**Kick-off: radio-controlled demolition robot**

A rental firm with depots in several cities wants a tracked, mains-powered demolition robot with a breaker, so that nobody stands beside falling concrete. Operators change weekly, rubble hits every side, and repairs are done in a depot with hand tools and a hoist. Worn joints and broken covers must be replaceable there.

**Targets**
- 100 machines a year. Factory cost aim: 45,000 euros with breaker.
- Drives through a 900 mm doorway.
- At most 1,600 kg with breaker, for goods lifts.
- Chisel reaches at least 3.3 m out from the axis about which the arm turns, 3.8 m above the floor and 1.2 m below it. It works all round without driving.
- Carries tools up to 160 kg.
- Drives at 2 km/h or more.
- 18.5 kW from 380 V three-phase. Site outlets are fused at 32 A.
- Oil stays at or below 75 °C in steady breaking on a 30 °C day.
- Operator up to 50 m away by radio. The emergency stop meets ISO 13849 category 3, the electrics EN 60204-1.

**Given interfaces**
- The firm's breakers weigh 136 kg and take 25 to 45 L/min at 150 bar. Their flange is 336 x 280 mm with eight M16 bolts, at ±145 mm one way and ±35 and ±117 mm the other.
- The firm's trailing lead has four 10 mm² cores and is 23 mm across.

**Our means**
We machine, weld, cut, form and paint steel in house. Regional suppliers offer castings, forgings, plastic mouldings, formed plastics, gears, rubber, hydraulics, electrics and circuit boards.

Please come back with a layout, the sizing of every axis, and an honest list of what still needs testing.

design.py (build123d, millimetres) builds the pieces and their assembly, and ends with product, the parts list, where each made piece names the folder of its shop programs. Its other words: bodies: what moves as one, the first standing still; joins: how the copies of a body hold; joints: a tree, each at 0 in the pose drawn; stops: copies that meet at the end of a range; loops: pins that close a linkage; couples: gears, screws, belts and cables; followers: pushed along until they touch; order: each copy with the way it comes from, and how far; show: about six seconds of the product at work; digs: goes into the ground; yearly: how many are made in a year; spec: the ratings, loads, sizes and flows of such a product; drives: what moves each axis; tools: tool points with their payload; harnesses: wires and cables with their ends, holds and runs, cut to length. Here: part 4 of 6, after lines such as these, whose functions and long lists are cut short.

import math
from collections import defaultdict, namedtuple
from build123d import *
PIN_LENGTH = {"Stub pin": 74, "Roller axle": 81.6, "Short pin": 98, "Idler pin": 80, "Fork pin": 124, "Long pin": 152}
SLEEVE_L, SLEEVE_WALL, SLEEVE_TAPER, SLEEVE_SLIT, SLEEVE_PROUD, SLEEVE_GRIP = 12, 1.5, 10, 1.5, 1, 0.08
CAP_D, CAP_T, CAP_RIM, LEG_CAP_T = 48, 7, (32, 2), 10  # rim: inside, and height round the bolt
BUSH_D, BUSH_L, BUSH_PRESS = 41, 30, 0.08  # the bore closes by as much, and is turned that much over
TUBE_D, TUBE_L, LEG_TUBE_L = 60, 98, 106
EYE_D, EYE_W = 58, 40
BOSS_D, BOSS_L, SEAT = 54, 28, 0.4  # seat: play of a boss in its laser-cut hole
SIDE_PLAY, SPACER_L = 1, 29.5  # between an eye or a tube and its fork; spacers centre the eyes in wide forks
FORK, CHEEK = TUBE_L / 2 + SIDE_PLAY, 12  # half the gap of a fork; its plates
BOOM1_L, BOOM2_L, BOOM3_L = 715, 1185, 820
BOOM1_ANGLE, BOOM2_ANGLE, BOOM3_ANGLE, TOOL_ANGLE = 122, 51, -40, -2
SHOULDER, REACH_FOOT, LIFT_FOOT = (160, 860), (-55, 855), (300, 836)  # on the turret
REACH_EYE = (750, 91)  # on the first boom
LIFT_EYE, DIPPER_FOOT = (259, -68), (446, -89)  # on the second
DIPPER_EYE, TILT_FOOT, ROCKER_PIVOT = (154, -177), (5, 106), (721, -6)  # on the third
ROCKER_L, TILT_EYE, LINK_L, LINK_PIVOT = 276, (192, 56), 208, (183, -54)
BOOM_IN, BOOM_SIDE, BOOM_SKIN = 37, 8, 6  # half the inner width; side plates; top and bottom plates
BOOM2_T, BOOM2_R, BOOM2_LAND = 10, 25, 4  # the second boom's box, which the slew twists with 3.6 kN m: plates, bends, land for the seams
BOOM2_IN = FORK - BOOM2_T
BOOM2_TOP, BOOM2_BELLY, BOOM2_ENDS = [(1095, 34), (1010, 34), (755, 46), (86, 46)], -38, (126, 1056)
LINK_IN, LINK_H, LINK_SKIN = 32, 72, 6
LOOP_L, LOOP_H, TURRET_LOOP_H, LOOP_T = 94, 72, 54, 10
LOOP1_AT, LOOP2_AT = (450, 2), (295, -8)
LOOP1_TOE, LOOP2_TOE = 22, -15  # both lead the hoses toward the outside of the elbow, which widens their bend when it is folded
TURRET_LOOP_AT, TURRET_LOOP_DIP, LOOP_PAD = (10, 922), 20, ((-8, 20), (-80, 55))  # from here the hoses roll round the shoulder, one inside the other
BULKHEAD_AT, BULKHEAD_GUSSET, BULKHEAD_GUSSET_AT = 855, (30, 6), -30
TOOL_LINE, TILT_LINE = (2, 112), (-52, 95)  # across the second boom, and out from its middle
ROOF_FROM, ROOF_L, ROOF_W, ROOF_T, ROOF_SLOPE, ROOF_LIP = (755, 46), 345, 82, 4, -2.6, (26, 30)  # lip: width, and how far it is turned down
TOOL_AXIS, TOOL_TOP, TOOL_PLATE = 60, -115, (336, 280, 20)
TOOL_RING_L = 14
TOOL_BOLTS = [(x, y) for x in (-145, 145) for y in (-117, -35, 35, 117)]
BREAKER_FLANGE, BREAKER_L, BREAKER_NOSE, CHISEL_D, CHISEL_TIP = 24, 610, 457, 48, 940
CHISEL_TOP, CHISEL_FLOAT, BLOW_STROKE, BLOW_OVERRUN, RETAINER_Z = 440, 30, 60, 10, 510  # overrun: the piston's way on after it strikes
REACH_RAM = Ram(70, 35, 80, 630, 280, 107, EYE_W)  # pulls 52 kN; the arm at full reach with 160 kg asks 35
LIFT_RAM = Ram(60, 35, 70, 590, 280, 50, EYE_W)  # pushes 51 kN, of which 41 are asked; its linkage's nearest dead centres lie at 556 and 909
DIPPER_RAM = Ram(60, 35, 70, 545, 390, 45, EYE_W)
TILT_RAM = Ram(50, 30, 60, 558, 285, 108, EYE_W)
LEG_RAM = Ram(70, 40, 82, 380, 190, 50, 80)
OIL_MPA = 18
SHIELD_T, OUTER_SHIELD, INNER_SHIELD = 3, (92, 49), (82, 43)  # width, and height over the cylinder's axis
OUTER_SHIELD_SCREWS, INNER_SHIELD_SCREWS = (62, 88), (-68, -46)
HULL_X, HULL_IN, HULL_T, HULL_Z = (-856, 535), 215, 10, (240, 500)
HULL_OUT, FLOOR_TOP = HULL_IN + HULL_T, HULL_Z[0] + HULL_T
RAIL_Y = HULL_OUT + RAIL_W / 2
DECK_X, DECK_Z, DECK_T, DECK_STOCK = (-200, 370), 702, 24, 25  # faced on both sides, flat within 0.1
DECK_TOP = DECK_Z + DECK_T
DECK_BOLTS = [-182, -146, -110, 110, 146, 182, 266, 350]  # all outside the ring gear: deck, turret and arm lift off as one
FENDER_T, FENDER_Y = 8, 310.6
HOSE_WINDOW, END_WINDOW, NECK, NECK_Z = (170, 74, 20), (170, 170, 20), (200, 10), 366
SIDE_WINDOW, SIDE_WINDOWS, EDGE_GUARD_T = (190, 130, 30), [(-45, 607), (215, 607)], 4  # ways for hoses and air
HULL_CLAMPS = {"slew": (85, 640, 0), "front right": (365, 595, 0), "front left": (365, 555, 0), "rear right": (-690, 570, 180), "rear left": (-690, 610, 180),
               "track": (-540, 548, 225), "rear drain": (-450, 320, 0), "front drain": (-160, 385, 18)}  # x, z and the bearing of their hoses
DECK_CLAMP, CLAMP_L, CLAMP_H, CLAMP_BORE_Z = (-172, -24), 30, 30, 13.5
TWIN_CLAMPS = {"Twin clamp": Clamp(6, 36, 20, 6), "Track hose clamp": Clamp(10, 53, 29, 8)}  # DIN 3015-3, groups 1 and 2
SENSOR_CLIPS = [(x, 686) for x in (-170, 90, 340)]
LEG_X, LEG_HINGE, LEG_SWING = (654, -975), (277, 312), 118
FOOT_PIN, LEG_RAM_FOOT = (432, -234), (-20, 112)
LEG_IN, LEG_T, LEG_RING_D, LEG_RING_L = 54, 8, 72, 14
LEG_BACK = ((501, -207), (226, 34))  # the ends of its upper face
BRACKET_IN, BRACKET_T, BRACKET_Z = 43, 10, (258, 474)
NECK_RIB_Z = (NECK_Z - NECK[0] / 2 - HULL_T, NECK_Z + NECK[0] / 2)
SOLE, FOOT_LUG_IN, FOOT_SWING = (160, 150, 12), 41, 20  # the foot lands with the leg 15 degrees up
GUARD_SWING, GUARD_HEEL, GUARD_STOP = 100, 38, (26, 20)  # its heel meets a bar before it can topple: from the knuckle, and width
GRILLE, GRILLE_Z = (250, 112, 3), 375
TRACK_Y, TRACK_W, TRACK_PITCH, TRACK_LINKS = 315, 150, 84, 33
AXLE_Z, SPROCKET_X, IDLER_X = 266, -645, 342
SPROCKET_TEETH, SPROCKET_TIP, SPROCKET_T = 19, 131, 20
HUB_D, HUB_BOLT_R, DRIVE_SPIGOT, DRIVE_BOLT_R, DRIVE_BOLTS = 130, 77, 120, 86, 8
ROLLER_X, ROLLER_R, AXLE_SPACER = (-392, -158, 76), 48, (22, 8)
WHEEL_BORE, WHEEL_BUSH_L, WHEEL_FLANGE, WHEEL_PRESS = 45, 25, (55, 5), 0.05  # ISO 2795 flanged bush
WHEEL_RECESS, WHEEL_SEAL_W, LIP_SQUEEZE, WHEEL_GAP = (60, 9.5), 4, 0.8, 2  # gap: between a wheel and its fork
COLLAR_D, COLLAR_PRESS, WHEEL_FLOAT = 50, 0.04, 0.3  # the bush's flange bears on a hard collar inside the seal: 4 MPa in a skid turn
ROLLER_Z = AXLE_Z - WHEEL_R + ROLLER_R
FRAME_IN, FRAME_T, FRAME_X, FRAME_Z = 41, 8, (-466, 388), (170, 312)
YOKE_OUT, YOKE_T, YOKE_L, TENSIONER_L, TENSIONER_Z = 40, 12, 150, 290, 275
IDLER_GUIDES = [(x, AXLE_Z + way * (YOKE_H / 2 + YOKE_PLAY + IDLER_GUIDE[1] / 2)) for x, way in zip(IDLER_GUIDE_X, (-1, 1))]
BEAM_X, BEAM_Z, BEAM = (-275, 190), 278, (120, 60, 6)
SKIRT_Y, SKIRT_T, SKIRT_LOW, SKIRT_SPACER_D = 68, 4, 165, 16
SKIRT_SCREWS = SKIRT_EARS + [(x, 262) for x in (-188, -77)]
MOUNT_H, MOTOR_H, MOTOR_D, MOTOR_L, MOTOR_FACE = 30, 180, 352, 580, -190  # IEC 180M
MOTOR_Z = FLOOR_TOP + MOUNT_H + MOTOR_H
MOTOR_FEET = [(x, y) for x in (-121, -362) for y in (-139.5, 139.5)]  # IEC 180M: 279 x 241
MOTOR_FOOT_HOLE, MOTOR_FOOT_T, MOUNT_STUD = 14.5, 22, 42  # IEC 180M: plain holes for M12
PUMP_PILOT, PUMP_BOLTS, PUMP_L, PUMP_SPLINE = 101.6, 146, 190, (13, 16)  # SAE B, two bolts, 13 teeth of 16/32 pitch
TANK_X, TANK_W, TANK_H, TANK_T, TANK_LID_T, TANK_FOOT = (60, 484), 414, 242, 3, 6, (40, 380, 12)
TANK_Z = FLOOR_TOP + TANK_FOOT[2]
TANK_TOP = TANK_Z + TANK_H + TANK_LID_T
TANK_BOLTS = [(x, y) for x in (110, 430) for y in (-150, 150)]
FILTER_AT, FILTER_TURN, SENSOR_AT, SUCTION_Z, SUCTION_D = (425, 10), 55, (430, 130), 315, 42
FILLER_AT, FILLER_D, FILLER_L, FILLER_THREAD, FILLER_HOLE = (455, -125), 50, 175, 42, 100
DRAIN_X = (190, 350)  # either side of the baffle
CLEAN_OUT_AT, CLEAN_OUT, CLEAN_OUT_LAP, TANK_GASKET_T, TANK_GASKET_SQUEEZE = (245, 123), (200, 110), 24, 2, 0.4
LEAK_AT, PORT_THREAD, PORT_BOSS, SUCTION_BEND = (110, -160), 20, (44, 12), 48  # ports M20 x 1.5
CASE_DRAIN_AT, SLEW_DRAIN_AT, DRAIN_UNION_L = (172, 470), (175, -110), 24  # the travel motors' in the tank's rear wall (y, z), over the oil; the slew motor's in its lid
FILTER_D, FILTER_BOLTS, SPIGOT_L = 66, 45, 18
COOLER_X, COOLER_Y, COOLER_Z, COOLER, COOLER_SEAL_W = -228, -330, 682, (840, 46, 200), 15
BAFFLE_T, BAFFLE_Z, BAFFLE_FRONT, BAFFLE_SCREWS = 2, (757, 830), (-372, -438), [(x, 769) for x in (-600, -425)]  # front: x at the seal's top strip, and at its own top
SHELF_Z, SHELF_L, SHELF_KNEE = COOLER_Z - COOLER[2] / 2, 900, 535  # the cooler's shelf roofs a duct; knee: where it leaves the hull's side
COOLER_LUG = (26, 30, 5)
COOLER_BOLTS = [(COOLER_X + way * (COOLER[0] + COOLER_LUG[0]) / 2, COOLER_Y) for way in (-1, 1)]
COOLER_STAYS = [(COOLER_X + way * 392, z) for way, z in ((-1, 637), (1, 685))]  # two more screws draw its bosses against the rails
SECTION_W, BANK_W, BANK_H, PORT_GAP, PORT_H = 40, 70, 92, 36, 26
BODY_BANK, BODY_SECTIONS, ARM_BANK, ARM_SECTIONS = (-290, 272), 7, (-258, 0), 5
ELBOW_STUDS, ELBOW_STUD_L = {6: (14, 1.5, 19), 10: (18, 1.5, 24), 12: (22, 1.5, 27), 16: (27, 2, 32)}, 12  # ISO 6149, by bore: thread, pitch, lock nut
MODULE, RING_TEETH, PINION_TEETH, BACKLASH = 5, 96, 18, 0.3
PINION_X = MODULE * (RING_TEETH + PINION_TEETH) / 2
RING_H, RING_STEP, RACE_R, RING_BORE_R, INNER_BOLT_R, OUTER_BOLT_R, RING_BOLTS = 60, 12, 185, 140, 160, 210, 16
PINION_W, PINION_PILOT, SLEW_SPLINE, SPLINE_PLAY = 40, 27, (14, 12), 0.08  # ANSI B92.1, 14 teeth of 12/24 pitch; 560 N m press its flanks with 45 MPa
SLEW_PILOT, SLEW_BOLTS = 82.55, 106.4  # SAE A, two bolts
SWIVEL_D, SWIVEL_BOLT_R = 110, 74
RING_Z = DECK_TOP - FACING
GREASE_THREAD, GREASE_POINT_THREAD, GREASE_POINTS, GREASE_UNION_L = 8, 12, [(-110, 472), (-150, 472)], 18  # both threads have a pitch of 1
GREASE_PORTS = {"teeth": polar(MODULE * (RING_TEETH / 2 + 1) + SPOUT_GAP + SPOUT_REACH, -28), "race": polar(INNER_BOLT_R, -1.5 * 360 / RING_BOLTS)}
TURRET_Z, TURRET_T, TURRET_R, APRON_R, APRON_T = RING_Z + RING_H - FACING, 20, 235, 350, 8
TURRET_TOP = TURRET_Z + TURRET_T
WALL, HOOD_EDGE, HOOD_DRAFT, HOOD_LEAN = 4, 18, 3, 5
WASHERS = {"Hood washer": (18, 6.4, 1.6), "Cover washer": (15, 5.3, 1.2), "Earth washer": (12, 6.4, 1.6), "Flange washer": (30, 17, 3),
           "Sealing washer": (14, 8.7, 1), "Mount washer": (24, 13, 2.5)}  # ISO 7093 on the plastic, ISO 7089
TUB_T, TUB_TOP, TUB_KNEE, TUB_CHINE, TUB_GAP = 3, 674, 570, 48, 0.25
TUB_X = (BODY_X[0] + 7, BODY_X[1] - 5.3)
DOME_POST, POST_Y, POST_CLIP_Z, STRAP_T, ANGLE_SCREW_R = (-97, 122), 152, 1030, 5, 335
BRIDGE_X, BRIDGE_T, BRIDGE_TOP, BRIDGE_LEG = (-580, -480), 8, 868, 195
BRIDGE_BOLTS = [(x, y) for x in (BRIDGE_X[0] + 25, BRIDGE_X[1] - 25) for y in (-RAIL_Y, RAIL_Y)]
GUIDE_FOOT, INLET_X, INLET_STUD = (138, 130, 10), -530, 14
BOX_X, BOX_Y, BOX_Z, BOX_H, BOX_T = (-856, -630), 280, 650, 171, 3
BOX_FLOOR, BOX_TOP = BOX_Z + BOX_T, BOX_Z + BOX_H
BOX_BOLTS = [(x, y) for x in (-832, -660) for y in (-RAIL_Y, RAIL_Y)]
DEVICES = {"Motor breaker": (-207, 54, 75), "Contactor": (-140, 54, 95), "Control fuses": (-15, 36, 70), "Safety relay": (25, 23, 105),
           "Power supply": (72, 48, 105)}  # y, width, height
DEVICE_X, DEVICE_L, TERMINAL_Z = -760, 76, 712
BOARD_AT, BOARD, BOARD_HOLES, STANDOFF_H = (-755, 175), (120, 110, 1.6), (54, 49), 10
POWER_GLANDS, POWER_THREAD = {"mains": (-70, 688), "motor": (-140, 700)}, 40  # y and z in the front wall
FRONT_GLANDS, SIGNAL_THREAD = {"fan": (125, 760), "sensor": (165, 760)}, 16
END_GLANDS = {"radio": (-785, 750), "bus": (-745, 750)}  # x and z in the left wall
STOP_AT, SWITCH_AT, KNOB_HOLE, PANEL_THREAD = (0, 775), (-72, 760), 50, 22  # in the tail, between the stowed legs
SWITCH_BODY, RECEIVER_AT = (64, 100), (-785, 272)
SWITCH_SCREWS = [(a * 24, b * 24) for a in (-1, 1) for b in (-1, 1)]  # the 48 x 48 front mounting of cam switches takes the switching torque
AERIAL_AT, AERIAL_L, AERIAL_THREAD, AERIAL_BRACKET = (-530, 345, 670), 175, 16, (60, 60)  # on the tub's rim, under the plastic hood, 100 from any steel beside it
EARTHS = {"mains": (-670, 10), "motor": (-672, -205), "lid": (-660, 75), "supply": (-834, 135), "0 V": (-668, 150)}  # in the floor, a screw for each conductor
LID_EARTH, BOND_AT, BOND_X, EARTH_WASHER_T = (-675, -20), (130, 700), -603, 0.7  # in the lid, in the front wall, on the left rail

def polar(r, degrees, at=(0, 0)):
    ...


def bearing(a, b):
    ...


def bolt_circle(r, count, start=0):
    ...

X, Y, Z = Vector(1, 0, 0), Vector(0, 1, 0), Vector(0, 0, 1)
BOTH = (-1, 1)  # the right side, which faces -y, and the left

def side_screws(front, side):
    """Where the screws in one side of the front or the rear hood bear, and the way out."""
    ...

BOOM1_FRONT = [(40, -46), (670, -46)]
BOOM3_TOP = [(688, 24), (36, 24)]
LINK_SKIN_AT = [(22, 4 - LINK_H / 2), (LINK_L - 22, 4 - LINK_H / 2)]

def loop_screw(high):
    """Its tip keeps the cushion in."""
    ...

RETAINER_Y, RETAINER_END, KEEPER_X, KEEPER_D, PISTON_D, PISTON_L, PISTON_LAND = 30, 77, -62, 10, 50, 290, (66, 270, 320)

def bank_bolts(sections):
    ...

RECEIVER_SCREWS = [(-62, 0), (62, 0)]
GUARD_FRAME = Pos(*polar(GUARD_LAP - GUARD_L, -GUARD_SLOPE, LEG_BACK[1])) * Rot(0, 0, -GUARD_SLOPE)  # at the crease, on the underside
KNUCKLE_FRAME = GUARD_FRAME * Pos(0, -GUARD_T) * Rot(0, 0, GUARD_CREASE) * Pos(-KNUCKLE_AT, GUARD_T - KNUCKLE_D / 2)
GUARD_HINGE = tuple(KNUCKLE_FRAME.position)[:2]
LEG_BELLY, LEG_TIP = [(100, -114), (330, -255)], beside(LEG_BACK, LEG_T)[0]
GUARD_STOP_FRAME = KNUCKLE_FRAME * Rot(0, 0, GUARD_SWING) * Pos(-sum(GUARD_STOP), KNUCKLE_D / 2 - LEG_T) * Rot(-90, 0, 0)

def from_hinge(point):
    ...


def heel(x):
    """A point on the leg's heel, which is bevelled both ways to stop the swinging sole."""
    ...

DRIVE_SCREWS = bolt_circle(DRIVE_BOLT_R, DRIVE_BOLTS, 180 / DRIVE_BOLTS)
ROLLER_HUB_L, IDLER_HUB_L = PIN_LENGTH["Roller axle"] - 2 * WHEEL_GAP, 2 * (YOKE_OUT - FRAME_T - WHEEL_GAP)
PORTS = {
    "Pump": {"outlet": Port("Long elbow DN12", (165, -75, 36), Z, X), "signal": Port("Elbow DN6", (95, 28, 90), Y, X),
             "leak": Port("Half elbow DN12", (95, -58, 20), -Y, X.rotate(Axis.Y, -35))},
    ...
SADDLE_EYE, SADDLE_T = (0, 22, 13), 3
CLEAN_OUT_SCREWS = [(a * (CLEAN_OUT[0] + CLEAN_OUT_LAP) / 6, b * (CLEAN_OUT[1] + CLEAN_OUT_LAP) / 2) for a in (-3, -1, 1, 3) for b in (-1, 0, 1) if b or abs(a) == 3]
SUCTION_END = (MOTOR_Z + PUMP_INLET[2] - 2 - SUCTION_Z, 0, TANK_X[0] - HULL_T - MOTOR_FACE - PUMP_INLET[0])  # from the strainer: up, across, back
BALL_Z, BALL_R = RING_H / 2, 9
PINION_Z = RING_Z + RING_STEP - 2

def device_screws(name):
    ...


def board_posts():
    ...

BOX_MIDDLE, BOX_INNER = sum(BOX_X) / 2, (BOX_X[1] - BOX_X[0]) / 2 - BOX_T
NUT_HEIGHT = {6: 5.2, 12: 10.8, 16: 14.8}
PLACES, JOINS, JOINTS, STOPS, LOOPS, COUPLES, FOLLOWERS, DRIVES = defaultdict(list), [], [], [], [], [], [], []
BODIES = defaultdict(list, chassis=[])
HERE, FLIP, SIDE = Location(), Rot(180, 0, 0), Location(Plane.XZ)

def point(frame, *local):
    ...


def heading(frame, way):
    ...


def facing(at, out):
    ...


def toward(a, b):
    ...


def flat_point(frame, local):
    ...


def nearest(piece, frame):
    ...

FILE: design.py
class Bench:
    """A sub-assembly that is built up step by step. Places and ways are given in its frame."""

    def __init__(self, name, body, frame=HERE, steps=None):
        self.name, self.body, self.frame, self.steps = name, body, frame, [] if steps is None else steps

    def at(self, frame, body=None):
        """Goes on with this sub-assembly in another frame."""
        return Bench(self.name, body or self.body, frame, self.steps)

    def copy(self, piece, place, body=None):
        PLACES[piece].append(self.frame * place)
        name = f"{piece}-{len(PLACES[piece])}"
        BODIES[body or self.body].append(name)
        return name

    def step(self, names, way, travel, then=()):
        """The copies leave their place by travel along way, and then by further straight moves."""
        moves = [[round(v * Vector(move).length, 2) for v in heading(self.frame, move)] for move in (Vector(way).normalized() * travel, *then)]
        self.steps.append({"put": names, **({"path": moves} if then else {"from": heading(self.frame, way), "travel": travel})})

    def put(self, piece, place=HERE, way=None, travel=100, body=None, then=(), **joins):
        name = self.copy(piece, place, body)
        self.step([name], way or heading(place, Z), travel, then)
        JOINS.extend([name, other, kind] for kind, others in joins.items() for other in others)
        return name

    def pair(self, piece, inner, t, at=(0, 0), **joins):
        """One copy on either side, between inner and inner + t from the middle plane."""
        return [self.put(piece, Pos(*at, z), Z * way, **joins) for z, way in ((inner, 1), (-inner - t, -1))]

    def welded_pair(self, piece, inner, t, at, plates, way=1):
        return [self.put(piece, Pos(*at, z), Z * out * way, 40, weld=[plate]) for z, out, plate in zip((inner, -inner - t), (1, -1), plates)]

    def screws(self, piece, spots, out=Z, travel=45, body=None, then=()):
        names = [self.copy(piece, facing(spot, out), body) for spot in spots]
        self.step(names, out, travel, then)
        return names

    def unit(self, parts, way, travel, then=()):
        names = [self.copy(*part) for part in parts]
        self.step(names, way, travel, then)
        return names

    def take(self, other, way, travel, then=()):
        self.steps.append({"group": other.name, "steps": other.steps})
        self.step(["@" + other.name], way, travel, then)

    def bush(self, tube, at, length, nipple=None):
        self.pair("Bush", length / 2 - BUSH_L, BUSH_L, at, press=[tube])
        if nipple is not None:
            self.screws("Grease nipple", [polar(TUBE_D / 2, nipple, at)], polar(1, nipple), 12)

    def clinch(self, d, sheet, spots, out):
        JOINS.extend([nut, sheet, "press"] for nut in self.screws(f"Clinch nut M{d}", spots, out, 10))

    def screw_on_washer(self, screw, washer, at, out, travel=20):
        self.put(washer, facing(at, out), travel=travel)
        self.screws(screw, [at + out * WASHERS[washer][2]], out, travel)

    def earth(self, at, out):
        self.put("Earth lock washer", facing(at, out), travel=20)
        self.screw_on_washer("Earth screw", "Earth washer", Vector(at) + out * EARTH_WASHER_T, out)

    def pin(self, piece, at, fork=None, body=None, sunk=False, then=()):
        """fork: the piece that its two taper sleeves are wedged into."""
        half = PIN_LENGTH[piece] / 2
        cap, t, bolt = ("Leg pin cap", LEG_CAP_T, "Sunk screw M12x30") if sunk else ("Pin cap", CAP_T, "Bolt M12x25")
        self.put(piece, Pos(*at), travel=2 * half + 20, body=body)
        for end in (Pos(*at), Pos(*at) * FLIP):
            seat = end * Pos(0, 0, half + (SLEEVE_PROUD if fork else 0))
            if fork:
                self.put("Taper sleeve", seat * FLIP, heading(end, Z), 30, body, then, press=[nearest(fork, self.frame * seat)])
            self.put(cap, seat, travel=20, body=body, then=then)
            self.put(bolt, seat * Pos(0, 0, t), travel=34 if sunk or then else 25.5, body=body, then=then)


def joint(name, kind, on, moves, frame, limits=None, way=Z, **more):
    JOINTS.append({"name": name, "type": kind, "on": on, "moves": moves, "at": point(frame, 0, 0, 0), "axis": heading(frame, way),
                   **({"range": list(limits)} if limits else {}), **more})


def drive(name, by, rated, peak, speed):
    DRIVES.append({"joint": name, "by": by, "rated": round(rated), "peak": round(peak), "speed": speed, "brake": True})


def cylinder(bench, name, piece, ram, foot, eye, on, moves, way, travel, flip=HERE, then=()):
    """Sets a cylinder between two pins in the bench's plane. Gives its two copies and the frame of its barrel."""
    place, out = toward(foot, eye), math.dist(foot, eye) - ram.closed
    frame, tube, stem = bench.frame * place, name + " barrel", name + " rod"
    parts = bench.unit([(piece + " barrel", place * flip, tube), (piece + " rod", place * flip * Pos(out, 0), stem)], heading(place, way), travel, then)
    joint(name + " cylinder swing", "hinge", on, tube, frame)
    joint(name + " cylinder", "slide", tube, stem, frame * Pos(ram.closed - ram.nose - 10, 0), (round(-out, 2), round(ram.stroke - out, 2)), X)
    LOOPS.append({"between": [stem, moves], "at": point(bench.frame, *eye), "axis": heading(frame, Z)})
    return parts, frame


def ram_torques(ram, lever):
    """N m in pull and in push, at the working pressure and the shortest lever in mm that it has under load."""
    return [OIL_MPA * math.pi / 4 * area * lever / 1000 for area in (ram.bore ** 2 - ram.rod ** 2, ram.bore ** 2)]


robot = Bench("robot", "chassis")
CROSS_FRAMES = [Pos(x, 0) * Rot(0, 0, turn) * Location(Plane.YZ) for x, turn in zip(LEG_X, (0, 180))]
TRACK_FRAMES = {side: Pos(0, side * TRACK_Y) * SIDE for side in BOTH}
HAND = {-1: "right", 1: "left"}


def outboard(side, at, z, t=0):
    """A place in a track unit, between z and z + t outward from its middle."""
    return Pos(*at, z if side < 0 else -z - t)


def weld_bracket(name, frame):
    bench = Bench(name, "chassis", frame)
    back = bench.put("Bracket back", Pos(0, 0, -BRACKET_IN - BRACKET_T))
    ties = [bench.put(piece, Pos(-half, z) * Rot(-90, 0, 0), Z, weld=[back])
            for piece, half, z in (("Bracket floor", HULL_IN, BRACKET_Z[0] + 8), ("Bracket tie", NECK[0] / 2, BRACKET_Z[1] - 8 - LEG_T))]
    ties += [bench.put("Guard stop", Rot(0, turn, 0) * Pos(*LEG_HINGE) * GUARD_STOP_FRAME, Z, weld=[back]) for turn in (0, 180)]
    face = bench.put("Bracket face", Pos(0, 0, BRACKET_IN), weld=ties)
    tubes = []
    for side in BOTH:
        tubes.append(bench.put("Leg tube", Pos(side * LEG_HINGE[0], LEG_HINGE[1], -LEG_TUBE_L / 2) * Rot(0, 0, -90), travel=120, weld=[face, back]))
        y, z = from_hinge(LEG_RAM_FOOT)
        for end, plate in ((HERE, face), (FLIP, back)):
            bench.put("Cup boss", Pos(side * y, z) * end * Pos(0, 0, EYE_W / 2 + SIDE_PLAY), weld=[plate])
    return bench, back, tubes


def weld_track_frame(side):
    bench = Bench(HAND[side] + " track frame", "chassis", TRACK_FRAMES[side])
    inner = bench.put("Track inner plate", outboard(side, (0, 0), -FRAME_IN - FRAME_T, FRAME_T))
    seat = bench.put("Tensioner seat", Pos(IDLER_X - YOKE_L - TENSIONER_L - YOKE_T, 0) * Rot(0, 90, 0), Z * -side, weld=[inner])
    outer = bench.put("Track outer plate", outboard(side, (0, 0), FRAME_IN, FRAME_T), Z * -side, weld=[seat])
    for plate, z in ((inner, -FRAME_IN), (outer, FRAME_IN - FRAME_T)):
        for at in IDLER_GUIDES:
            bench.put("Idler guide", outboard(side, at, z, FRAME_T), X, 180, weld=[plate])
    bench.put("Track top plate", Pos(FRAME_X[0], FRAME_Z[1]) * Rot(-90, 0, 0), weld=[inner, outer])
    reach = TRACK_Y - HULL_OUT
    bench.put("Drive ring", outboard(side, (SPROCKET_X, AXLE_Z), -FRAME_IN - FRAME_T - CHEEK, CHEEK), Z * side, weld=[inner])
    stays = [("Drive tube", (SPROCKET_X, AXLE_Z))] + [("Track beam", (x, BEAM_Z)) for x in BEAM_X]
    return bench, [bench.put(piece, outboard(side, at, -reach, reach - FRAME_IN - FRAME_T), Z * side, weld=[inner]) for piece, at in stays]


def weld_duct():
    bench = Bench("cooler duct", "chassis", Pos(COOLER_X, 0) * Location(Plane.YZ))
    shelf = bench.put("Cooler shelf")
    bench.at(HERE).clinch(6, shelf, [(*p, SHELF_Z - TUB_T) for p in COOLER_BOLTS], -Z)
    return bench, shelf, [bench.put("Duct end", Pos(0, 0, (way * (COOLER[0] - COOLER_SEAL_W) - TUB_T) / 2), -Y, weld=[shelf]) for way in BOTH]


def build_chassis():
    floor = robot.put("Hull floor", Pos(0, 0, HULL_Z[0]))
    sides = robot.at(SIDE).pair("Hull side", HULL_IN, HULL_T, weld=[floor])
    hinges, ends = [], []
    for name, frame in zip(("front bracket", "rear bracket"), CROSS_FRAMES):
        cross, inward = robot.at(frame), HULL_X[1] - LEG_X[0]
        ends.append(cross.put("Hull end", Pos(0, 0, inward - HULL_T), weld=[floor, *sides]))
        neck = cross.put("Hull neck", Pos(0, NECK_Z, inward), weld=ends[-1:])
        bracket, back, tubes = weld_bracket(name, frame)
        cross.take(bracket, Z, 100)
        JOINS.append([back, neck, "weld"])
        for z, way in zip(NECK_RIB_Z, BOTH):
            cross.put("Neck rib", Location(Plane((0, z + HULL_T, inward), X, -Y)), Y * way, weld=[ends[-1], neck, back])
        hinges += [(cross, tube, (side * LEG_HINGE[0], LEG_HINGE[1])) for side, tube in zip(BOTH, tubes)]
    robot.put("Nose post", Pos(TUB_X[1] - TUB_T - HULL_T, 0) * Location(Plane.YZ), Z, weld=ends[:1])
    tub = []
    for side, plate in zip(BOTH, sides):
        for piece, z in (("Deck rail", DECK_Z), ("Box rail", BOX_Z)):
            robot.put(piece, Pos(0, side * RAIL_Y, z), Y * side, weld=[plate])
        frame, beams = weld_track_frame(side)
        robot.take(frame, Y * side, 100)
        JOINS.extend([beam, plate, "weld"] for beam in beams)
        hand = HAND[side].capitalize()
        tub.append(robot.put(hand + " fender", Pos(0, 0, HULL_Z[1]) * (FLIP if side < 0 else Pos(0, 0, -FENDER_T)), Y * side, 250, weld=[plate]))
        ribs = []
        if side < 0:
            duct, shelf, ribs = weld_duct()
            robot.take(duct, -Y, 200)
            JOINS.extend([[shelf, plate, "weld"], *[[rib, tub[-1], "weld"] for rib in ribs]])
        tub.append(robot.put(hand + " tub side", HERE, Y * side, weld=tub[-1:] + ribs))
        for at, out in side_screws(False, side) + side_screws(True, side):
            robot.clinch(6, tub[-1], [at - out * (WALL + TUB_GAP + TUB_T)], -out)
    robot.put("Aerial bracket", Pos(*AERIAL_AT), -Y, 30, weld=tub[-1:], then=[Z * 100])
    robot.put("Tub tail", Pos(TUB_X[0], 0) * Location(Plane.YZ), -X, 12, weld=tub)
    for cross, tube, at in hinges:
        cross.bush(tube, at, LEG_TUBE_L, -90)
    for frame, end in zip(CROSS_FRAMES, ends):
        robot.at(frame).put("Bracket edge guard", Pos(0, GRILLE_Z, -BRACKET_IN - BRACKET_T), -Z, glue=[nearest("Bracket back", frame)])
        robot.at(frame).put("End edge guard", Pos(0, NECK_Z, HULL_X[1] - LEG_X[0] - HULL_T), -Z, glue=[end])
    for side, at in ((1, SIDE_WINDOWS[0]), (1, SIDE_WINDOWS[1]), (-1, SIDE_WINDOWS[1])):
        robot.at(SIDE).put("Side edge guard", outboard(side, at, HULL_IN, HULL_T), Z * side, glue=[sides[side > 0]])


def build_outrigger(name, frame, outward):
    """outward: the way along the hinge that points away from the body."""
    leg = Bench(name + " leg", name + " leg", frame)
    belly = leg.put("Leg belly", toward(*LEG_BELLY) * Rot(-90, 0, 0))
    sides = leg.pair("Leg side", LEG_IN, LEG_T, weld=[belly])
    leg.put("Leg back", toward(*LEG_BACK) * Rot(-90, 0, 0), (1, 1), weld=sides)
    leg.put("Leg toe", Pos(*heel(LEG_TIP[0])) * Rot(0, 0, 90) * Rot(-90, 0, 0), -Y, weld=sides)
    for at in ((0, 0), FOOT_PIN):
        leg.welded_pair("Leg ring", LEG_IN + LEG_T, LEG_RING_L, at, sides)
    foot = Bench(name + " foot", name + " foot", frame)
    sole = foot.put("Foot sole", Pos(FOOT_PIN[0], -LEG_HINGE[1]) * Rot(-90, 0, 0))
    foot.pair("Foot lug", FOOT_LUG_IN, CHEEK, FOOT_PIN, weld=[sole])
    guard = Bench(name + " guard", name + " guard", frame)
    shield = guard.put("Leg guard", GUARD_FRAME)
    guard.put("Guard knuckle", KNUCKLE_FRAME, -Y, weld=[shield])

    site = robot.at(frame)
    parts, _ = cylinder(site, name, "Leg", LEG_RAM, LEG_RAM_FOOT, FOOT_PIN, "chassis", leg.body, X, 120)
    pins = lambda at: robot.at(frame * Pos(*at) * (HERE if outward > 0 else FLIP))
    pins(LEG_RAM_FOOT).pin("Stub pin", (0, 0), "Cup boss", then=[X * 160])
    site.take(leg, polar(1, bearing(LEG_RAM_FOOT, FOOT_PIN)), 620)
    site.take(foot, -Y, 120)
    pins((0, 0)).pin("Long pin", (0, 0), "Leg ring", leg.body, sunk=True)
    pins(FOOT_PIN).pin("Long pin", (0, 0), "Leg ring", leg.body, sunk=True)
    site.take(guard, Y, 120)
    pins(GUARD_HINGE).screws("Bolt M12x120", [(0, 0, BRACKET_IN + BRACKET_T)], Z, 140)
    pins(GUARD_HINGE).screws("Lock nut M12", [(0, 0, -BRACKET_IN - BRACKET_T)], -Z, 16, then=[Y * math.copysign(400, outward)])

    joint(leg.body, "hinge", "chassis", leg.body, frame, (0, LEG_SWING))
    # A foot swings freely once its leg is off the ground, and the ground levels it.
    joint(foot.body, "hinge", leg.body, foot.body, frame * Pos(*FOOT_PIN), (-FOOT_SWING, FOOT_SWING), holds_by="load", after={leg.body: 30, guard.body: 13.5})
    joint(guard.body, "hinge", "chassis", guard.body, frame * KNUCKLE_FRAME, (0, GUARD_SWING))
    STOPS.append({"joint": guard.body, "at": GUARD_SWING, "between": [shield, nearest("Guard stop", frame)]})
    FOLLOWERS.append({"joint": guard.body, "between": [shield, sides[0]], "toward": -1})
    drive(leg.body, parts, *ram_torques(LEG_RAM, 77), 30)


def build_track(side):
    name, site, out = HAND[side] + " track", robot.at(TRACK_FRAMES[side]), Z * -side
    axle = lambda x, z: TRACK_FRAMES[side] * Pos(x, z) * Rot(0, 90 + 90 * side, 0)

    def bushed(piece, body, frame, length):
        bench = Bench(body, body, frame)
        tyre = bench.put(piece)
        floor, collars = length / 2 - WHEEL_RECESS[1], []
        for end in (HERE, FLIP):
            bench.put("Wheel bush", end * Pos(0, 0, floor), press=[tyre])
            bench.put("Wheel seal", end * Pos(0, 0, floor + WHEEL_FLANGE[1]), press=[tyre])
            collars.append(bench.put("Thrust collar", end * Pos(0, 0, floor + WHEEL_FLANGE[1] + WHEEL_FLOAT), body="chassis"))
        joint(body, "hinge", "chassis", body, frame)
        return bench, tyre, collars

    site.put("Tensioner", Location(Plane((IDLER_X - YOKE_L - TENSIONER_L, TENSIONER_Z), out, X)), travel=42, then=[Y * -180])
    yoke = Bench(name + " yoke", "chassis", site.frame)
    back = yoke.put("Yoke back", Pos(IDLER_X - YOKE_L, 0) * Rot(0, 90, 0))
    for piece, z, way in (("Keyed yoke arm", YOKE_OUT - FRAME_T, out), ("Yoke arm", -YOKE_OUT, -out)):
        yoke.put(piece, outboard(side, (IDLER_X, AXLE_Z), z, FRAME_T), way, weld=[back])
    bench, idler, collars = bushed("Idler", name + " idler", axle(IDLER_X, AXLE_Z), IDLER_HUB_L)
    yoke.take(bench, X, 160)
    yoke.at(bench.frame).put("Idler pin", way=-Z, press=collars)
    site.take(yoke, X, 137, [Y * -280])
    for k, x in enumerate(ROLLER_X, 1):
        bench, _, collars = bushed("Roller", f"{name} roller {k}", axle(x, ROLLER_Z), ROLLER_HUB_L)
        bench.put("Roller axle", body="chassis", press=collars)
        site.take(bench, -Y, 120)
        for end in (HERE, FLIP):
            plate = robot.at(bench.frame * end * Pos(0, 0, FRAME_IN + FRAME_T))
            plate.put("Axle spacer", travel=20)
            plate.screws("Bolt M12x35", [Z * AXLE_SPACER[1]], travel=50)
    hub = robot.at(axle(SPROCKET_X, AXLE_Z))
    parts = hub.unit([("Travel motor", HERE), ("Travel hub", HERE, name)], Z, 140)
    hub.screws("Sunk screw M10x30", [(*p, 8 - FRAME_IN) for p in DRIVE_SCREWS])
    sprocket = site.put("Sprocket", Pos(SPROCKET_X, AXLE_Z, -SPROCKET_T / 2), out, body=name)
    hub.screws("Cap screw M10x30", [(*p, SPROCKET_T / 2) for p in bolt_circle(HUB_BOLT_R, DRIVE_BOLTS)], body=name)
    belt = site.copy("Track", HERE)
    site.steps.append({"put": [belt], "in_place": "wound"})  # an endless belt that is levered over the slackened idler
    skirt = Bench(name + " skirt", "chassis", site.frame)
    sheet = skirt.put(skirt.name.capitalize(), outboard(side, (0, 0), SKIRT_Y), out)
    for at in SKIRT_SCREWS:
        skirt.put("Skirt spacer", outboard(side, at, FRAME_IN + FRAME_T, SKIRT_Y - FRAME_IN - FRAME_T), -out, weld=[sheet])
    site.take(skirt, out, 100)
    site.screws("Button screw M8x30", [Vector(at) + out * (SKIRT_Y + SKIRT_T) for at in SKIRT_SCREWS], out)
    joint(name, "hinge", "chassis", name, TRACK_FRAMES[side] * Pos(SPROCKET_X, AXLE_Z), way=-Z)
    COUPLES.append({"follows": name + " idler", "drive": name, "between": [idler, sprocket], "belt": belt})
    drive(name, parts, 800, 1000, 313)  # 2.5 km/h


MOTOR_FRAME, COOLER_FRAME = Pos(MOTOR_FACE, 0, MOTOR_Z), Pos(COOLER_X, COOLER_Y, COOLER_Z)
BODY_BANK_FRAME, ARM_BANK_FRAME = Pos(*BODY_BANK, HULL_Z[1]), Pos(*ARM_BANK, TURRET_TOP) * Rot(0, 0, 90)
STRAINER_FRAME = Location(Plane((TANK_X[0] - HULL_T, 0, SUCTION_Z), Z, -X))


def fix_clip(bench, at, side):
    clip = bench.at(Location(Plane(at, X * -side, Y * side)))
    clip.put("Cable clip", travel=30)
    clip.screws("Button screw M5x8", [(0, 0, 3)])


ELBOW_AT, CLAMP_AT = {}, {}  # copies, by their port and by their circuit


def fit_elbows(bench, unit):
    for key, port in PORTS[unit].items():
        ELBOW_AT[unit, key] = bench.at(PLACES[unit][0]).put(port.elbow, Location(Plane(port.at, port.toward, port.out)), travel=ELBOW_STUD_L + 4, then=port.then)


def fix_clamp(bench, circuit, seat):
    clamp, twin = bench.at(Location(seat)), "Track hose clamp" if circuit.endswith(("track", "deck")) else "Twin clamp"
    piece, bolt, high = ("Drain hose clip", "Button screw M6x12", SADDLE_T) if "drain" in circuit else (twin, f"Bolt M{TWIN_CLAMPS[twin].bolt}x40", CLAMP_H)
    CLAMP_AT[circuit] = clamp.put(piece, travel=30)
    clamp.screws(bolt, [Z * high])


def on_hull(circuit, y):
    x, z, degrees = HULL_CLAMPS[circuit]
    return Plane((x, y, z), X.rotate(Axis.Y, -degrees), Y * (y if abs(y) == HULL_OUT else -y))


def build_power_pack():
    tank = Bench("oil tank", "chassis")
    shell = tank.put("Tank shell", SIDE)
    tank.put("Tank baffle", Pos(sum(TANK_X) / 2, 0, TANK_Z + TANK_T) * Rot(0, -90, 0), Z, 250, weld=[shell])
    walls = tank.at(SIDE).pair("Tank side", TANK_W / 2 - TANK_T, TANK_T, weld=[shell])
    lid = tank.put("Tank lid", Pos(0, 0, TANK_Z + TANK_H), weld=[shell, *walls])
    for x, _ in TANK_BOLTS[::2]:
        tank.put("Tank foot", Pos(x, 0, FLOOR_TOP), -Z, weld=[shell])
    tank.put("Flange pad", STRAINER_FRAME * Pos(0, 0, -HULL_T), weld=[shell])
    filter_seat, clean_out = Pos(*FILTER_AT, TANK_TOP) * Rot(0, 0, FILTER_TURN), tank.at(Pos(*CLEAN_OUT_AT, TANK_TOP))
    tank.put("Flange pad", filter_seat, weld=[lid])
    clean_out.put("Tank cover pad", weld=[lid])
    tank.put("Filler neck", Pos(*FILLER_AT, TANK_TOP), weld=[lid])
    fittings = {"Oil sensor": SENSOR_AT, "Leak oil elbow": LEAK_AT}
    for at in fittings.values():
        tank.put("Tank boss", Pos(*at, TANK_TOP), weld=[lid])
    for x in DRAIN_X:
        tank.put("Tank boss", Pos(x, 0, TANK_Z - PORT_BOSS[1]), -Z, weld=[shell])
    drains = [facing((TANK_X[0], side * CASE_DRAIN_AT[0], CASE_DRAIN_AT[1]), -X) for side in BOTH] + [Pos(*SLEW_DRAIN_AT, TANK_TOP)]
    for seat in drains:
        tank.put("Tank boss", seat, weld=[lid if seat is drains[-1] else shell])
    for seat in drains:
        tank.put("Drain union", seat * Pos(0, 0, PORT_BOSS[1]))
    tank.screws("Drain plug", [(x, 0, TANK_Z - PORT_BOSS[1]) for x in DRAIN_X], -Z)
    sealed = HULL_T + TANK_GASKET_T - TANK_GASKET_SQUEEZE
    clean_out.put("Tank gasket", Pos(0, 0, HULL_T))
    clean_out.put("Tank cover", Pos(0, 0, sealed))
    clean_out.screws("Cap screw M8x16", [(*p, sealed + TANK_LID_T) for p in CLEAN_OUT_SCREWS])
    tank.put("Breather", Pos(*FILLER_AT, TANK_TOP + FILLER_L), travel=300)
    for piece, frame in (("Strainer", STRAINER_FRAME), ("Return filter", filter_seat * Pos(0, 0, HULL_T))):
        tank.put(piece, frame, travel=200)
        tank.at(frame).screws("Cap screw M8x16", [(0, side * FILTER_BOLTS, 8) for side in BOTH])
    elbow = Bench("suction elbow", "chassis", STRAINER_FRAME)
    suction = elbow.put("Suction hose", press=["Strainer-1", "Pump-1"])  # pushed on, and held by its two clips
    for place in (Pos(0, 0, 11), facing(Vector(SUCTION_END) - X * 3, -X)):
        elbow.put("Hose clip", place, heading(place, -Z), 20, clamp=[suction])
    tank.take(elbow, -X, 40)
    for piece, at in fittings.items():
        tank.put(piece, Pos(*at, TANK_TOP + PORT_BOSS[1]), travel=200)
    for circuit, y in (("slew", HULL_OUT), ("front right", HULL_OUT), ("front left", HULL_OUT), ("rear right", HULL_IN), ("rear left", HULL_IN)):
        fix_clamp(robot, circuit, on_hull(circuit, y))
    for side in BOTH:
        for circuit in ("track", "rear drain", "front drain"):
            fix_clamp(robot, f"{HAND[side]} {circuit}", on_hull(circuit, side * HULL_IN))
    robot.screws("Grease point", [(x, -HULL_OUT, z) for x, z in GREASE_POINTS], -Y, 25)
    robot.take(tank, Z, 480)
    robot.screws("Bolt M10x20", [(*p, HULL_Z[0]) for p in TANK_BOLTS], -Z)

    pack = Bench("motor and pump", "chassis", MOTOR_FRAME)
    parts = pack.unit([("Motor", HERE), ("Motor rotor", HERE, "pump shaft")], Z, 100)
    pack.unit([("Pump", HERE), ("Pump rotor", HERE, "pump shaft")], X, 60)
    pack.screws("Cap screw M12x30", [(14, side * PUMP_BOLTS / 2, 0) for side in BOTH], X)
    fit_elbows(pack, "Pump")
    for foot in MOTOR_FEET:
        pack.put("Motor mount", Pos(*foot, -MOTOR_H - MOUNT_H), -Z)
        for piece, z in (("Mount washer", MOTOR_FOOT_T), ("Lock nut M12", MOTOR_FOOT_T + WASHERS["Mount washer"][2])):
            pack.screws(piece, [(*foot, z - MOTOR_H)], Z, MOUNT_STUD - z + 1, then=[Y * foot[1]])
    robot.take(pack, Z, 480)
    robot.screws("Bolt M12x25", [(MOTOR_FACE + x, y, HULL_Z[0]) for x, y in MOTOR_FEET], -Z)
    joint("pump shaft", "hinge", "chassis", "pump shaft", MOTOR_FRAME * Pos(-60, 0), way=X)
    DRIVES.append({"joint": "pump shaft", "by": parts, "rated": 120, "peak": 270, "speed": 1470 * 6})

    cooler = Bench("oil cooler", "chassis")
    core = cooler.put("Oil cooler", COOLER_FRAME)
    baffle = cooler.at(Pos(0, COOLER_Y - COOLER[1] / 2) * SIDE)
    sheet = baffle.put("Cooler baffle")
    baffle.screws("Button screw M6x12", [(*p, BAFFLE_T) for p in BAFFLE_SCREWS])
    cooler.put("Cooler seal", HERE, -Y, glue=[core, sheet])
    robot.take(cooler, Z, 300)
    robot.screws("Cap screw M8x55", [(x, -HULL_IN, z) for x, z in COOLER_STAYS], Y, 60)
    robot.screws("Button screw M6x16", [(*p, SHELF_Z + COOLER_LUG[2]) for p in COOLER_BOLTS])
    robot.put("Body valve bank", BODY_BANK_FRAME, (0, 1, 1), 40, then=[Z * 300])
    robot.at(BODY_BANK_FRAME).screws("Cap screw M8x100", [(*p, BANK_H) for p in bank_bolts(BODY_SECTIONS)], travel=110)
    fit_elbows(robot, "Body valve bank")
    for x, z in SENSOR_CLIPS:
        fix_clip(robot, (x, HULL_IN, z), -1)


SWITCH_FRAME = Location(Plane((BOX_X[0] + BOX_T, *SWITCH_AT), Z, -X))


def build_electrics():
    box = Bench("electrical box", "chassis")
    tray = box.put("Box tray")
    ends = [box.put(HAND[side].capitalize() + " box end", Pos(BOX_MIDDLE, side * BOX_Y) * Rot(0, 0, 90 - 90 * side) * SIDE, weld=[tray], way=Y * side) for side in BOTH]
    box.put("Box rim", Pos(0, 0, BOX_TOP), weld=[tray, *ends])
    box.clinch(5, tray, [(*spot, BOX_Z) for name in DEVICES for spot in device_screws(name)], -Z)
    box.clinch(6, tray, [(*spot, BOX_Z) for spot in EARTHS.values()], -Z)
    box.clinch(6, tray, [(BOX_X[1] - BOX_T, *BOND_AT)], -X)
    for post in board_posts():
        box.put("Standoff", Pos(*post, BOX_Z), -Z, 20, press=[tray])
    box.put("Controller board", Pos(*BOARD_AT, BOX_Z + STANDOFF_H), travel=200)
    box.screws("Button screw M3x6", [(*p, BOX_Z + STANDOFF_H + BOARD[2]) for p in board_posts()])
    for piece, (y, _, _) in DEVICES.items():
        box.put(piece, Pos(DEVICE_X, y, BOX_FLOOR), travel=200)
        box.screws("Button screw M5x12", [(*spot, BOX_FLOOR + 6) for spot in device_screws(piece)])
    box.put("Main switch", SWITCH_FRAME, X, 30, then=[Z * 150])
    box.at(SWITCH_FRAME).screws("Button screw M5x12", [(*p, BOX_T) for p in SWITCH_SCREWS])
    box.put("Switch handle", SWITCH_FRAME * Pos(0, 0, BOX_T), travel=30)
    for spot in EARTHS.values():
        box.earth((*spot, BOX_FLOOR), Z)
    box.earth((BOX_X[1], *BOND_AT), X)
    for piece, spots, out in (("Power gland", [(BOX_X[1], *p) for p in POWER_GLANDS.values()], X), ("Signal gland", [(BOX_X[1], *p) for p in FRONT_GLANDS.values()], X),
                              ("Signal gland", [(x, BOX_Y, z) for x, z in END_GLANDS.values()], Y), ("Stop button", [(BOX_X[0], *STOP_AT)], -X)):
        box.screws(piece, spots, out)
        box.screws(piece + " nut", [Vector(p) - out * BOX_T for p in spots], -out, 35)
    robot.put("Radio receiver", Pos(*RECEIVER_AT, HULL_Z[1]), (0, 1, 1), 30, then=[Z * 300])
    robot.screws("Button screw M5x12", [(RECEIVER_AT[0] + x, RECEIVER_AT[1] + y, HULL_Z[1] + 6) for x, y in RECEIVER_SCREWS])
    robot.put("Aerial", Pos(*AERIAL_AT))
    robot.screws("Aerial nut", [Vector(AERIAL_AT) - Z * TUB_T], -Z, 20, then=[X * -70, Z * 200])
    robot.take(box, Z, 100)
    for spot in BOX_BOLTS:
        robot.screw_on_washer("Cap screw M8x16", "Sealing washer", Vector(*spot, BOX_FLOOR), Z)
    robot.earth((BOND_X, RAIL_Y, BOX_Z), Z)
    bridge = Bench("mains inlet", "chassis")
    bridge.put("Guide bridge")
    bridge.put("Mains inlet", Pos(INLET_X, 0, BRIDGE_TOP))
    bridge.screws("Mains inlet nut", [(INLET_X, 0, BRIDGE_TOP - BRIDGE_T)], -Z)
    robot.take(bridge, Z, 100)
    robot.screws("Cap screw M8x20", [(*p, BOX_Z + BRIDGE_T) for p in BRIDGE_BOLTS])


SLEW_MOTOR_FRAME, SWIVEL_FRAME = Pos(PINION_X, 0, DECK_Z), Pos(0, 0, RING_Z)
TURRET_LOOP = Pos(*TURRET_LOOP_AT) * Rot(0, 0, -TURRET_LOOP_DIP)

def build_turret():
    deck = Bench("slew deck", "chassis")
    deck.put("Slew deck", Pos(0, 0, DECK_Z))
    shaft = Pos(PINION_X, 0, PINION_Z) * Rot(0, 0, 180 / PINION_TEETH)
    motor = deck.unit([("Slew motor", SLEW_MOTOR_FRAME), ("Slew motor shaft", shaft, "slew pinion")], -Z, 100)
    deck.at(SLEW_MOTOR_FRAME).screws("Cap screw M12x30", [(0, side * SLEW_BOLTS / 2, -14) for side in BOTH], -Z)
    spindle = deck.at(shaft, "slew pinion")
    pinion = spindle.put("Slew pinion")
    spindle.put("Pin cap", Pos(0, 0, PINION_W))
    spindle.screws("Bolt M12x25", [(0, 0, PINION_W + CAP_T)])
    deck.unit([("Swivel housing", SWIVEL_FRAME), ("Swivel spindle", SWIVEL_FRAME, "turret")], Z, 200)
    deck.screws("Bolt M10x25", [(*p, RING_Z + 12) for p in bolt_circle(SWIVEL_BOLT_R, 4, 45)])
    fix_clamp(deck, "deck", Plane((*DECK_CLAMP, DECK_Z), -Y, -Z))
    deck.screws("Grease union", [(*p, DECK_Z) for p in GREASE_PORTS.values()], -Z)
    deck.put("Grease spout", Pos(0, 0, DECK_TOP) * toward(GREASE_PORTS["teeth"], (0, 0)))
    _, gear = deck.unit([("Slew inner race", SWIVEL_FRAME), ("Slew ring gear", SWIVEL_FRAME, "turret")], Z, 120)
    deck.screws("Cap screw M12x55", [(*p, RING_Z + RING_H - RING_STEP - 13) for p in bolt_circle(INNER_BOLT_R, RING_BOLTS)], travel=70)
    robot.take(deck, Z, 250)
    robot.screws("Bolt M10x40", [(x, side * RAIL_Y, DECK_TOP) for x in DECK_BOLTS for side in BOTH])

    frame = Bench("turret frame", "turret")
    flange = frame.put("Turret flange", Pos(0, 0, TURRET_Z))
    apron = frame.put("Turret apron", Pos(0, 0, TURRET_TOP - APRON_T), weld=[flange])
    cheeks = frame.at(SIDE).pair("Turret cheek", FORK, CHEEK, weld=[flange, apron])
    for side in BOTH:
        frame.put("Cover post", Pos(DOME_POST[0], 0) * Rot(0, 0, 90 * side) * SIDE, Z, weld=[flange])
    seat, loops = frame.at(SIDE * TURRET_LOOP), [standing((0, 0), FORK + 2 * CHEEK, -side) for side in BOTH]
    for side, loop, pad in zip(BOTH, loops, seat.welded_pair("Loop pad", FORK + CHEEK, CHEEK, (0, 0), cheeks)):
        seat.put("Turret hose loop", loop, Z * -side, weld=[pad])
    for loop in loops:
        seat.put("Turret hose cushion", loop, X, 20)
        crown = seat.at(seat.frame * loop * Location(Plane(loop_screw(TURRET_LOOP_H), -Z, Y)))
        crown.put("Lift hose clip", travel=30)
        crown.screws("Button screw M6x20", [Z * SADDLE_T], travel=25)
    robot.take(frame, Z, 100)
    turret = robot.at(HERE, "turret")
    turret.screws("Cap screw M12x40", [(*p, TURRET_TOP) for p in bolt_circle(OUTER_BOLT_R, RING_BOLTS)])
    for side in BOTH:
        fix_clip(turret, (DOME_POST[0], side * POST_Y, POST_CLIP_Z), side)
    turret.put("Arm valve bank", ARM_BANK_FRAME)
    turret.at(ARM_BANK_FRAME).screws("Cap screw M8x100", [(*p, BANK_H) for p in bank_bolts(ARM_SECTIONS)], travel=110)
    fit_elbows(turret, "Arm valve bank")
    joint("slew", "hinge", "chassis", "turret", SWIVEL_FRAME * Pos(0, 0, BALL_Z))
    joint("slew pinion", "hinge", "chassis", "slew pinion", SLEW_MOTOR_FRAME)
    COUPLES.append({"follows": "slew pinion", "drive": "slew", "ratio": -RING_TEETH / PINION_TEETH, "between": [pinion, gear]})
    drive("slew", motor, 2400, 2800, 36)  # 560 N m through 96:18; 6 rpm


# The links as they stand, in the plane of the arm
BOOM1 = Pos(*SHOULDER) * Rot(0, 0, BOOM1_ANGLE)
BOOM2 = Pos(*flat_point(BOOM1, (BOOM1_L, 0))) * Rot(0, 0, BOOM2_ANGLE)
BOOM3 = Pos(*flat_point(BOOM2, (BOOM2_L, 0))) * Rot(0, 0, BOOM3_ANGLE)
TOOL = Pos(*flat_point(BOOM3, (BOOM3_L, 0))) * Rot(0, 0, TOOL_ANGLE)
ROCKER_FOOT, LINK_FOOT = flat_point(BOOM3, ROCKER_PIVOT), flat_point(TOOL, LINK_PIVOT)
DIAGONAL = math.dist(ROCKER_FOOT, LINK_FOOT)
ROCKER = toward(ROCKER_FOOT, LINK_FOOT) * Rot(0, 0, math.degrees(math.acos((ROCKER_L ** 2 + DIAGONAL ** 2 - LINK_L ** 2) / (2 * ROCKER_L * DIAGONAL))))
LINK = toward(flat_point(ROCKER, (ROCKER_L, 0)), LINK_FOOT)
UPRIGHT = Rot(-90, 0, 0)  # lays a plate across the arm, with its thickness toward +y
FLANGE = Pos(TOOL_AXIS, TOOL_TOP - TOOL_PLATE[2]) * UPRIGHT
BREAKER = SIDE * TOOL * FLANGE


def standing(at, z, way, toe=0):
    """The place of a plate that stands out from a boom's side, across its length or turned from that by toe."""
    return Pos(*at) * Rot(0, 0, toe) * Location(Plane(((way < 0) * CHEEK, 0, way * z), Y, X * way))


def fit_cushion(bench, loop, way):
    bench.put("Hose cushion", loop, heading(loop, Z * way), 20)
    bench.at(bench.frame * loop).screws("Button screw M6x16", [loop_screw(LOOP_H)], Y, 20)


def weld_box_boom(name, frame, flat, path, bent, tubes, bosses, loop=None):
    title, bench = name.capitalize(), Bench(name, name, SIDE * frame)
    skin = bench.put(f"{title} {bent}")
    sides = bench.pair(title + " side", BOOM_IN, BOOM_SIDE, weld=[skin])
    bench.put(f"{title} {flat}", toward(*path) * UPRIGHT, heading(toward(*path), -Y), 140, weld=sides)
    seats = [bench.put("Boom tube", Pos(*at, -TUBE_L / 2) * Rot(0, 0, nipple), weld=sides) for at, nipple in tubes]
    for at in bosses:
        bench.welded_pair("Eye boss", EYE_W / 2 + SIDE_PLAY, BOSS_L, at, sides)
    for way, plate in zip((1, -1), sides if loop else ()):
        bench.put("Hose loop", standing(loop, BOOM_IN + BOOM_SIDE, way, LOOP1_TOE), Z * way, weld=[plate])
    for tube, (at, nipple) in zip(seats, tubes):
        bench.bush(tube, at, TUBE_L, nipple)
    for way in (1, -1) if loop else ():
        fit_cushion(bench, standing(loop, BOOM_IN + BOOM_SIDE, way, LOOP1_TOE), way)
    return bench


def weld_second_boom():
    bench = Bench("second boom", "second boom", SIDE * BOOM2)
    top = bench.put("Second boom top")
    sides = bench.pair("Second boom side", BOOM2_IN, BOOM2_T, weld=[top])
    belly = bench.put("Second boom belly", Pos(BOOM2_ENDS[0], BOOM2_BELLY) * UPRIGHT, -Y, weld=sides)
    for piece, x, way in (("Elbow diaphragm", BOOM2_ENDS[0] + BOOM2_LAND + CHEEK, -X), ("Wrist diaphragm", BOOM2_ENDS[1] - BOOM2_LAND, X)):
        bench.put(piece, Location(Plane((x, BOOM2_BELLY + BOOM2_T), Y, -X)), way, weld=[top, belly, *sides])
    cheeks = bench.welded_pair("Elbow cheek", FORK, CHEEK, (0, 0), sides)
    bench.welded_pair("Wrist cheek", FORK, CHEEK, (0, 0), sides)
    for way, plate, cheek in zip((1, -1), sides, cheeks):
        bench.put("Hose loop", standing(LOOP2_AT, FORK + CHEEK, way, LOOP2_TOE), Z * way, weld=[cheek])
        bulkhead = bench.put("Hose bulkhead", standing((BULKHEAD_AT, 0), FORK, way), Z * way, weld=[plate])
        gusset = Pos(BULKHEAD_AT + CHEEK, BULKHEAD_GUSSET_AT + (way > 0) * BULKHEAD_GUSSET[1], way * FORK) * Rot(90 * way, 0, 0)
        bench.put("Bulkhead gusset", gusset, Z * way, weld=[plate, bulkhead])
        roof = Pos(*ROOF_FROM) * Rot(0, 0, ROOF_SLOPE) * Pos(ROOF_L / 2, ROOF_T, way * FORK) * Rot(90, 0, 90 - 90 * way)
        bench.put("Coupling roof", roof, Z * way, weld=[plate])
    for way in (1, -1):
        fit_cushion(bench, standing(LOOP2_AT, FORK + CHEEK, way, LOOP2_TOE), way)
    for piece, (v, z) in (("Quick coupling", TOOL_LINE), ("Bulkhead union", TILT_LINE)):
        bench.screws(piece, [(BULKHEAD_AT + CHEEK, v, way * z) for way in BOTH], X, 90)
    return bench


def weld_push_link():
    bench = Bench("push link", "push link", SIDE * LINK)
    web = bench.put("Link web", Pos(*LINK_SKIN_AT[0]) * UPRIGHT)
    sides = bench.pair("Link side", LINK_IN, LINK_SKIN, weld=[web])
    bench.put("Link web", FLIP * Pos(*LINK_SKIN_AT[0]) * UPRIGHT, Y, weld=sides)
    tubes = [bench.put("Boom tube", Pos(x, 0, -TUBE_L / 2) * Rot(0, 0, 90), weld=sides) for x in (0, LINK_L)]
    for tube, x in zip(tubes, (0, LINK_L)):
        bench.bush(tube, (x, 0), TUBE_L, 90)
    return bench


def weld_tool_bracket():
    bench, wide = Bench("tool bracket", "tool", SIDE * TOOL), FORK + TOOL_RING_L
    plate = bench.put("Tool plate", FLANGE)
    cheeks = bench.pair("Tool cheek", wide, CHEEK, weld=[plate])
    for at in ((0, 0), LINK_PIVOT):
        bench.welded_pair("Tool ring", FORK, TOOL_RING_L, at, cheeks, -1)
    for way, cheek in zip((1, -1), cheeks):
        bench.put("Tool gusset", Location(Plane((way * CHEEK / 2, TOOL_TOP, way * (wide + CHEEK)), Z * way, X * -way)), Z * way, weld=[plate, cheek])
    for at in TOOL_BOLTS:
        bench.at(BREAKER).screw_on_washer("Flange bolt", "Flange washer", Vector(*at, TOOL_PLATE[2]), Z, 85)
    return bench


def build_arm():
    plane, frames = robot.at(SIDE, "turret"), {}
    on = lambda frame, body: robot.at(SIDE * frame, body)
    spacers = lambda site, at, way, *then: [site.put("Eye spacer", Pos(*at, z), way, 100, then=[*then, Z * 5 * z]) for z in (FORK - SPACER_L, -FORK)]
    first, second, third, rocker, tool = on(BOOM1, "first boom"), on(BOOM2, "second boom"), on(BOOM3, "third boom"), on(ROCKER, "rocker"), on(TOOL, "tool")

    first.take(weld_box_boom("first boom", BOOM1, "front", BOOM1_FRONT, "back", [((0, 0), -110), ((BOOM1_L, 0), 10)], [REACH_EYE], LOOP1_AT), X, 150)
    plane.pin("Fork pin", SHOULDER, "Turret cheek")
    joint("first boom", "hinge", "turret", "first boom", first.frame, (44 - BOOM1_ANGLE, 127 - BOOM1_ANGLE))
    parts, frames["reach"] = cylinder(plane, "reach", "Reach", REACH_RAM, REACH_FOOT, flat_point(BOOM1, REACH_EYE), "turret", "first boom", (1, 1), 130, then=[(-250, 400)])
    spacers(plane, REACH_FOOT, (1, 0.9), (-65, 80))
    plane.pin("Fork pin", REACH_FOOT, "Turret cheek")
    first.pin("Short pin", REACH_EYE, "Eye boss")
    drive("first boom", parts, *ram_torques(REACH_RAM, 136), 20)

    second.take(weld_second_boom(), X, 150)
    second.pin("Fork pin", (0, 0), "Elbow cheek")
    # The lift cylinder stands on the turret, so this range shifts with the first boom: -63 to 3 when that is folded back, -17 to 59 when it is fully forward.
    joint("second boom", "hinge", "first boom", "second boom", second.frame, (-59, 5), after={"first boom": 0})
    parts, frames["lift"] = cylinder(plane, "lift", "Lift", LIFT_RAM, LIFT_FOOT, flat_point(BOOM2, LIFT_EYE), "turret", "second boom", (-0.3, -1), 130)
    for site, at, way, fork in ((plane, LIFT_FOOT, X, "Turret cheek"), (second, LIFT_EYE, -Y, "Elbow cheek")):
        spacers(site, at, way)
        site.pin("Fork pin", at, fork)
    drive("second boom", parts, *[ram_torques(LIFT_RAM, lever)[1] for lever in (118, 268)], 20)  # it lifts by pushing: at its shortest lever and its longest

    third.take(weld_box_boom("third boom", BOOM3, "top", BOOM3_TOP, "belly", [((0, 0), 160), (ROCKER_PIVOT, 90), ((BOOM3_L, 0), 40)], [DIPPER_EYE, TILT_FOOT]), Y, 150)
    second.pin("Fork pin", (BOOM2_L, 0), "Wrist cheek")
    joint("third boom", "hinge", "second boom", "third boom", third.frame, (-5, 104))
    parts, frames["dipper"] = cylinder(plane, "dipper", "Dipper", DIPPER_RAM, flat_point(BOOM2, DIPPER_FOOT), flat_point(BOOM3, DIPPER_EYE), "second boom", "third boom", -Y, 130)
    spacers(second, DIPPER_FOOT, -Y)
    second.pin("Fork pin", DIPPER_FOOT, "Elbow cheek")
    third.pin("Short pin", DIPPER_EYE, "Eye boss")
    drive("third boom", parts, *ram_torques(DIPPER_RAM, 128), 30)

    tool.take(weld_tool_bracket(), -Y, 120)
    tool.pin("Long pin", (0, 0), "Tool cheek")
    joint("tool tilt", "hinge", "third boom", "tool", tool.frame, (-36, 85))
    joint("rocker", "hinge", "third boom", "rocker", rocker.frame)
    joint("push link", "hinge", "rocker", "push link", SIDE * LINK)
    LOOPS.append({"between": ["push link", "tool"], "at": point(SIDE, *LINK_FOOT), "axis": heading(SIDE, Z)})
    plane.take(weld_push_link(), X, 120)
    tool.pin("Long pin", LINK_PIVOT, "Tool cheek")
    foot, eye = flat_point(BOOM3, TILT_FOOT), flat_point(ROCKER, TILT_EYE)
    parts, frames["tilt"] = cylinder(plane, "tilt", "Tilt", TILT_RAM, foot, eye, "third boom", "rocker", Y, 130, FLIP)
    third.pin("Short pin", TILT_FOOT, "Eye boss")
    spacers(rocker, TILT_EYE, Y)
    rocker.pair("Rocker", FORK, CHEEK)
    for at in ((0, 0), TILT_EYE, (ROCKER_L, 0)):
        rocker.pin("Fork pin", at, "Rocker")
    drive("tool tilt", parts, *ram_torques(TILT_RAM, 92), 45)
    for piece, body, along, (_, top), stations in (("Rod shield", "tilt rod", math.dist(foot, eye), INNER_SHIELD, INNER_SHIELD_SCREWS),
                                                   ("Barrel shield", "tilt barrel", 0, OUTER_SHIELD, OUTER_SHIELD_SCREWS)):
        site = robot.at(frames["tilt"] * Pos(along, 0), body)
        site.put(piece, way=Y)
        site.screws("Button screw M8x12", [(x, top, 0) for x in stations], Y)

    head = robot.at(BREAKER, "tool")
    parts = head.unit([("Breaker body", HERE), ("Breaker piston", HERE, "breaker piston"), ("Breaker bush", Pos(0, 0, -BREAKER_L)), ("Chisel", HERE, "chisel"),
                       *[("Chisel retainer", Pos(0, side * RETAINER_Y, -RETAINER_Z)) for side in BOTH],
                       ("Retainer keeper", facing((KEEPER_X, -68, -RETAINER_Z), Y))], -Z, 100)
    JOINS.extend([part, parts[0], "press"] for part in (parts[2], parts[-1]))
    for x, y in TOOL_BOLTS:
        seat = BREAKER_FLANGE + WASHERS["Flange washer"][2]
        for piece, depth in (("Flange washer", BREAKER_FLANGE), ("Flange nut", seat), ("Flange nut", seat + NUT_HEIGHT[16])):  # the second nut locks the first
            head.screws(piece, [(x, y, -depth)], -Z, 62 - depth, then=[X * x])
    joint("blow", "slide", "tool", "breaker piston", BREAKER * Pos(0, 0, -PISTON_LAND[1]), (-BLOW_OVERRUN, BLOW_STROKE))
    joint("chisel", "slide", "tool", "chisel", BREAKER * Pos(0, 0, -BREAKER_L), (0, CHISEL_FLOAT), holds_by="load")
    # The breaker's own valve cycles the piston while oil flows; the controller only turns it on and off
    DRIVES.append({"joint": "blow", "by": parts[:2], "rated": 4000, "peak": 5000, "speed": 8000})
    return frames
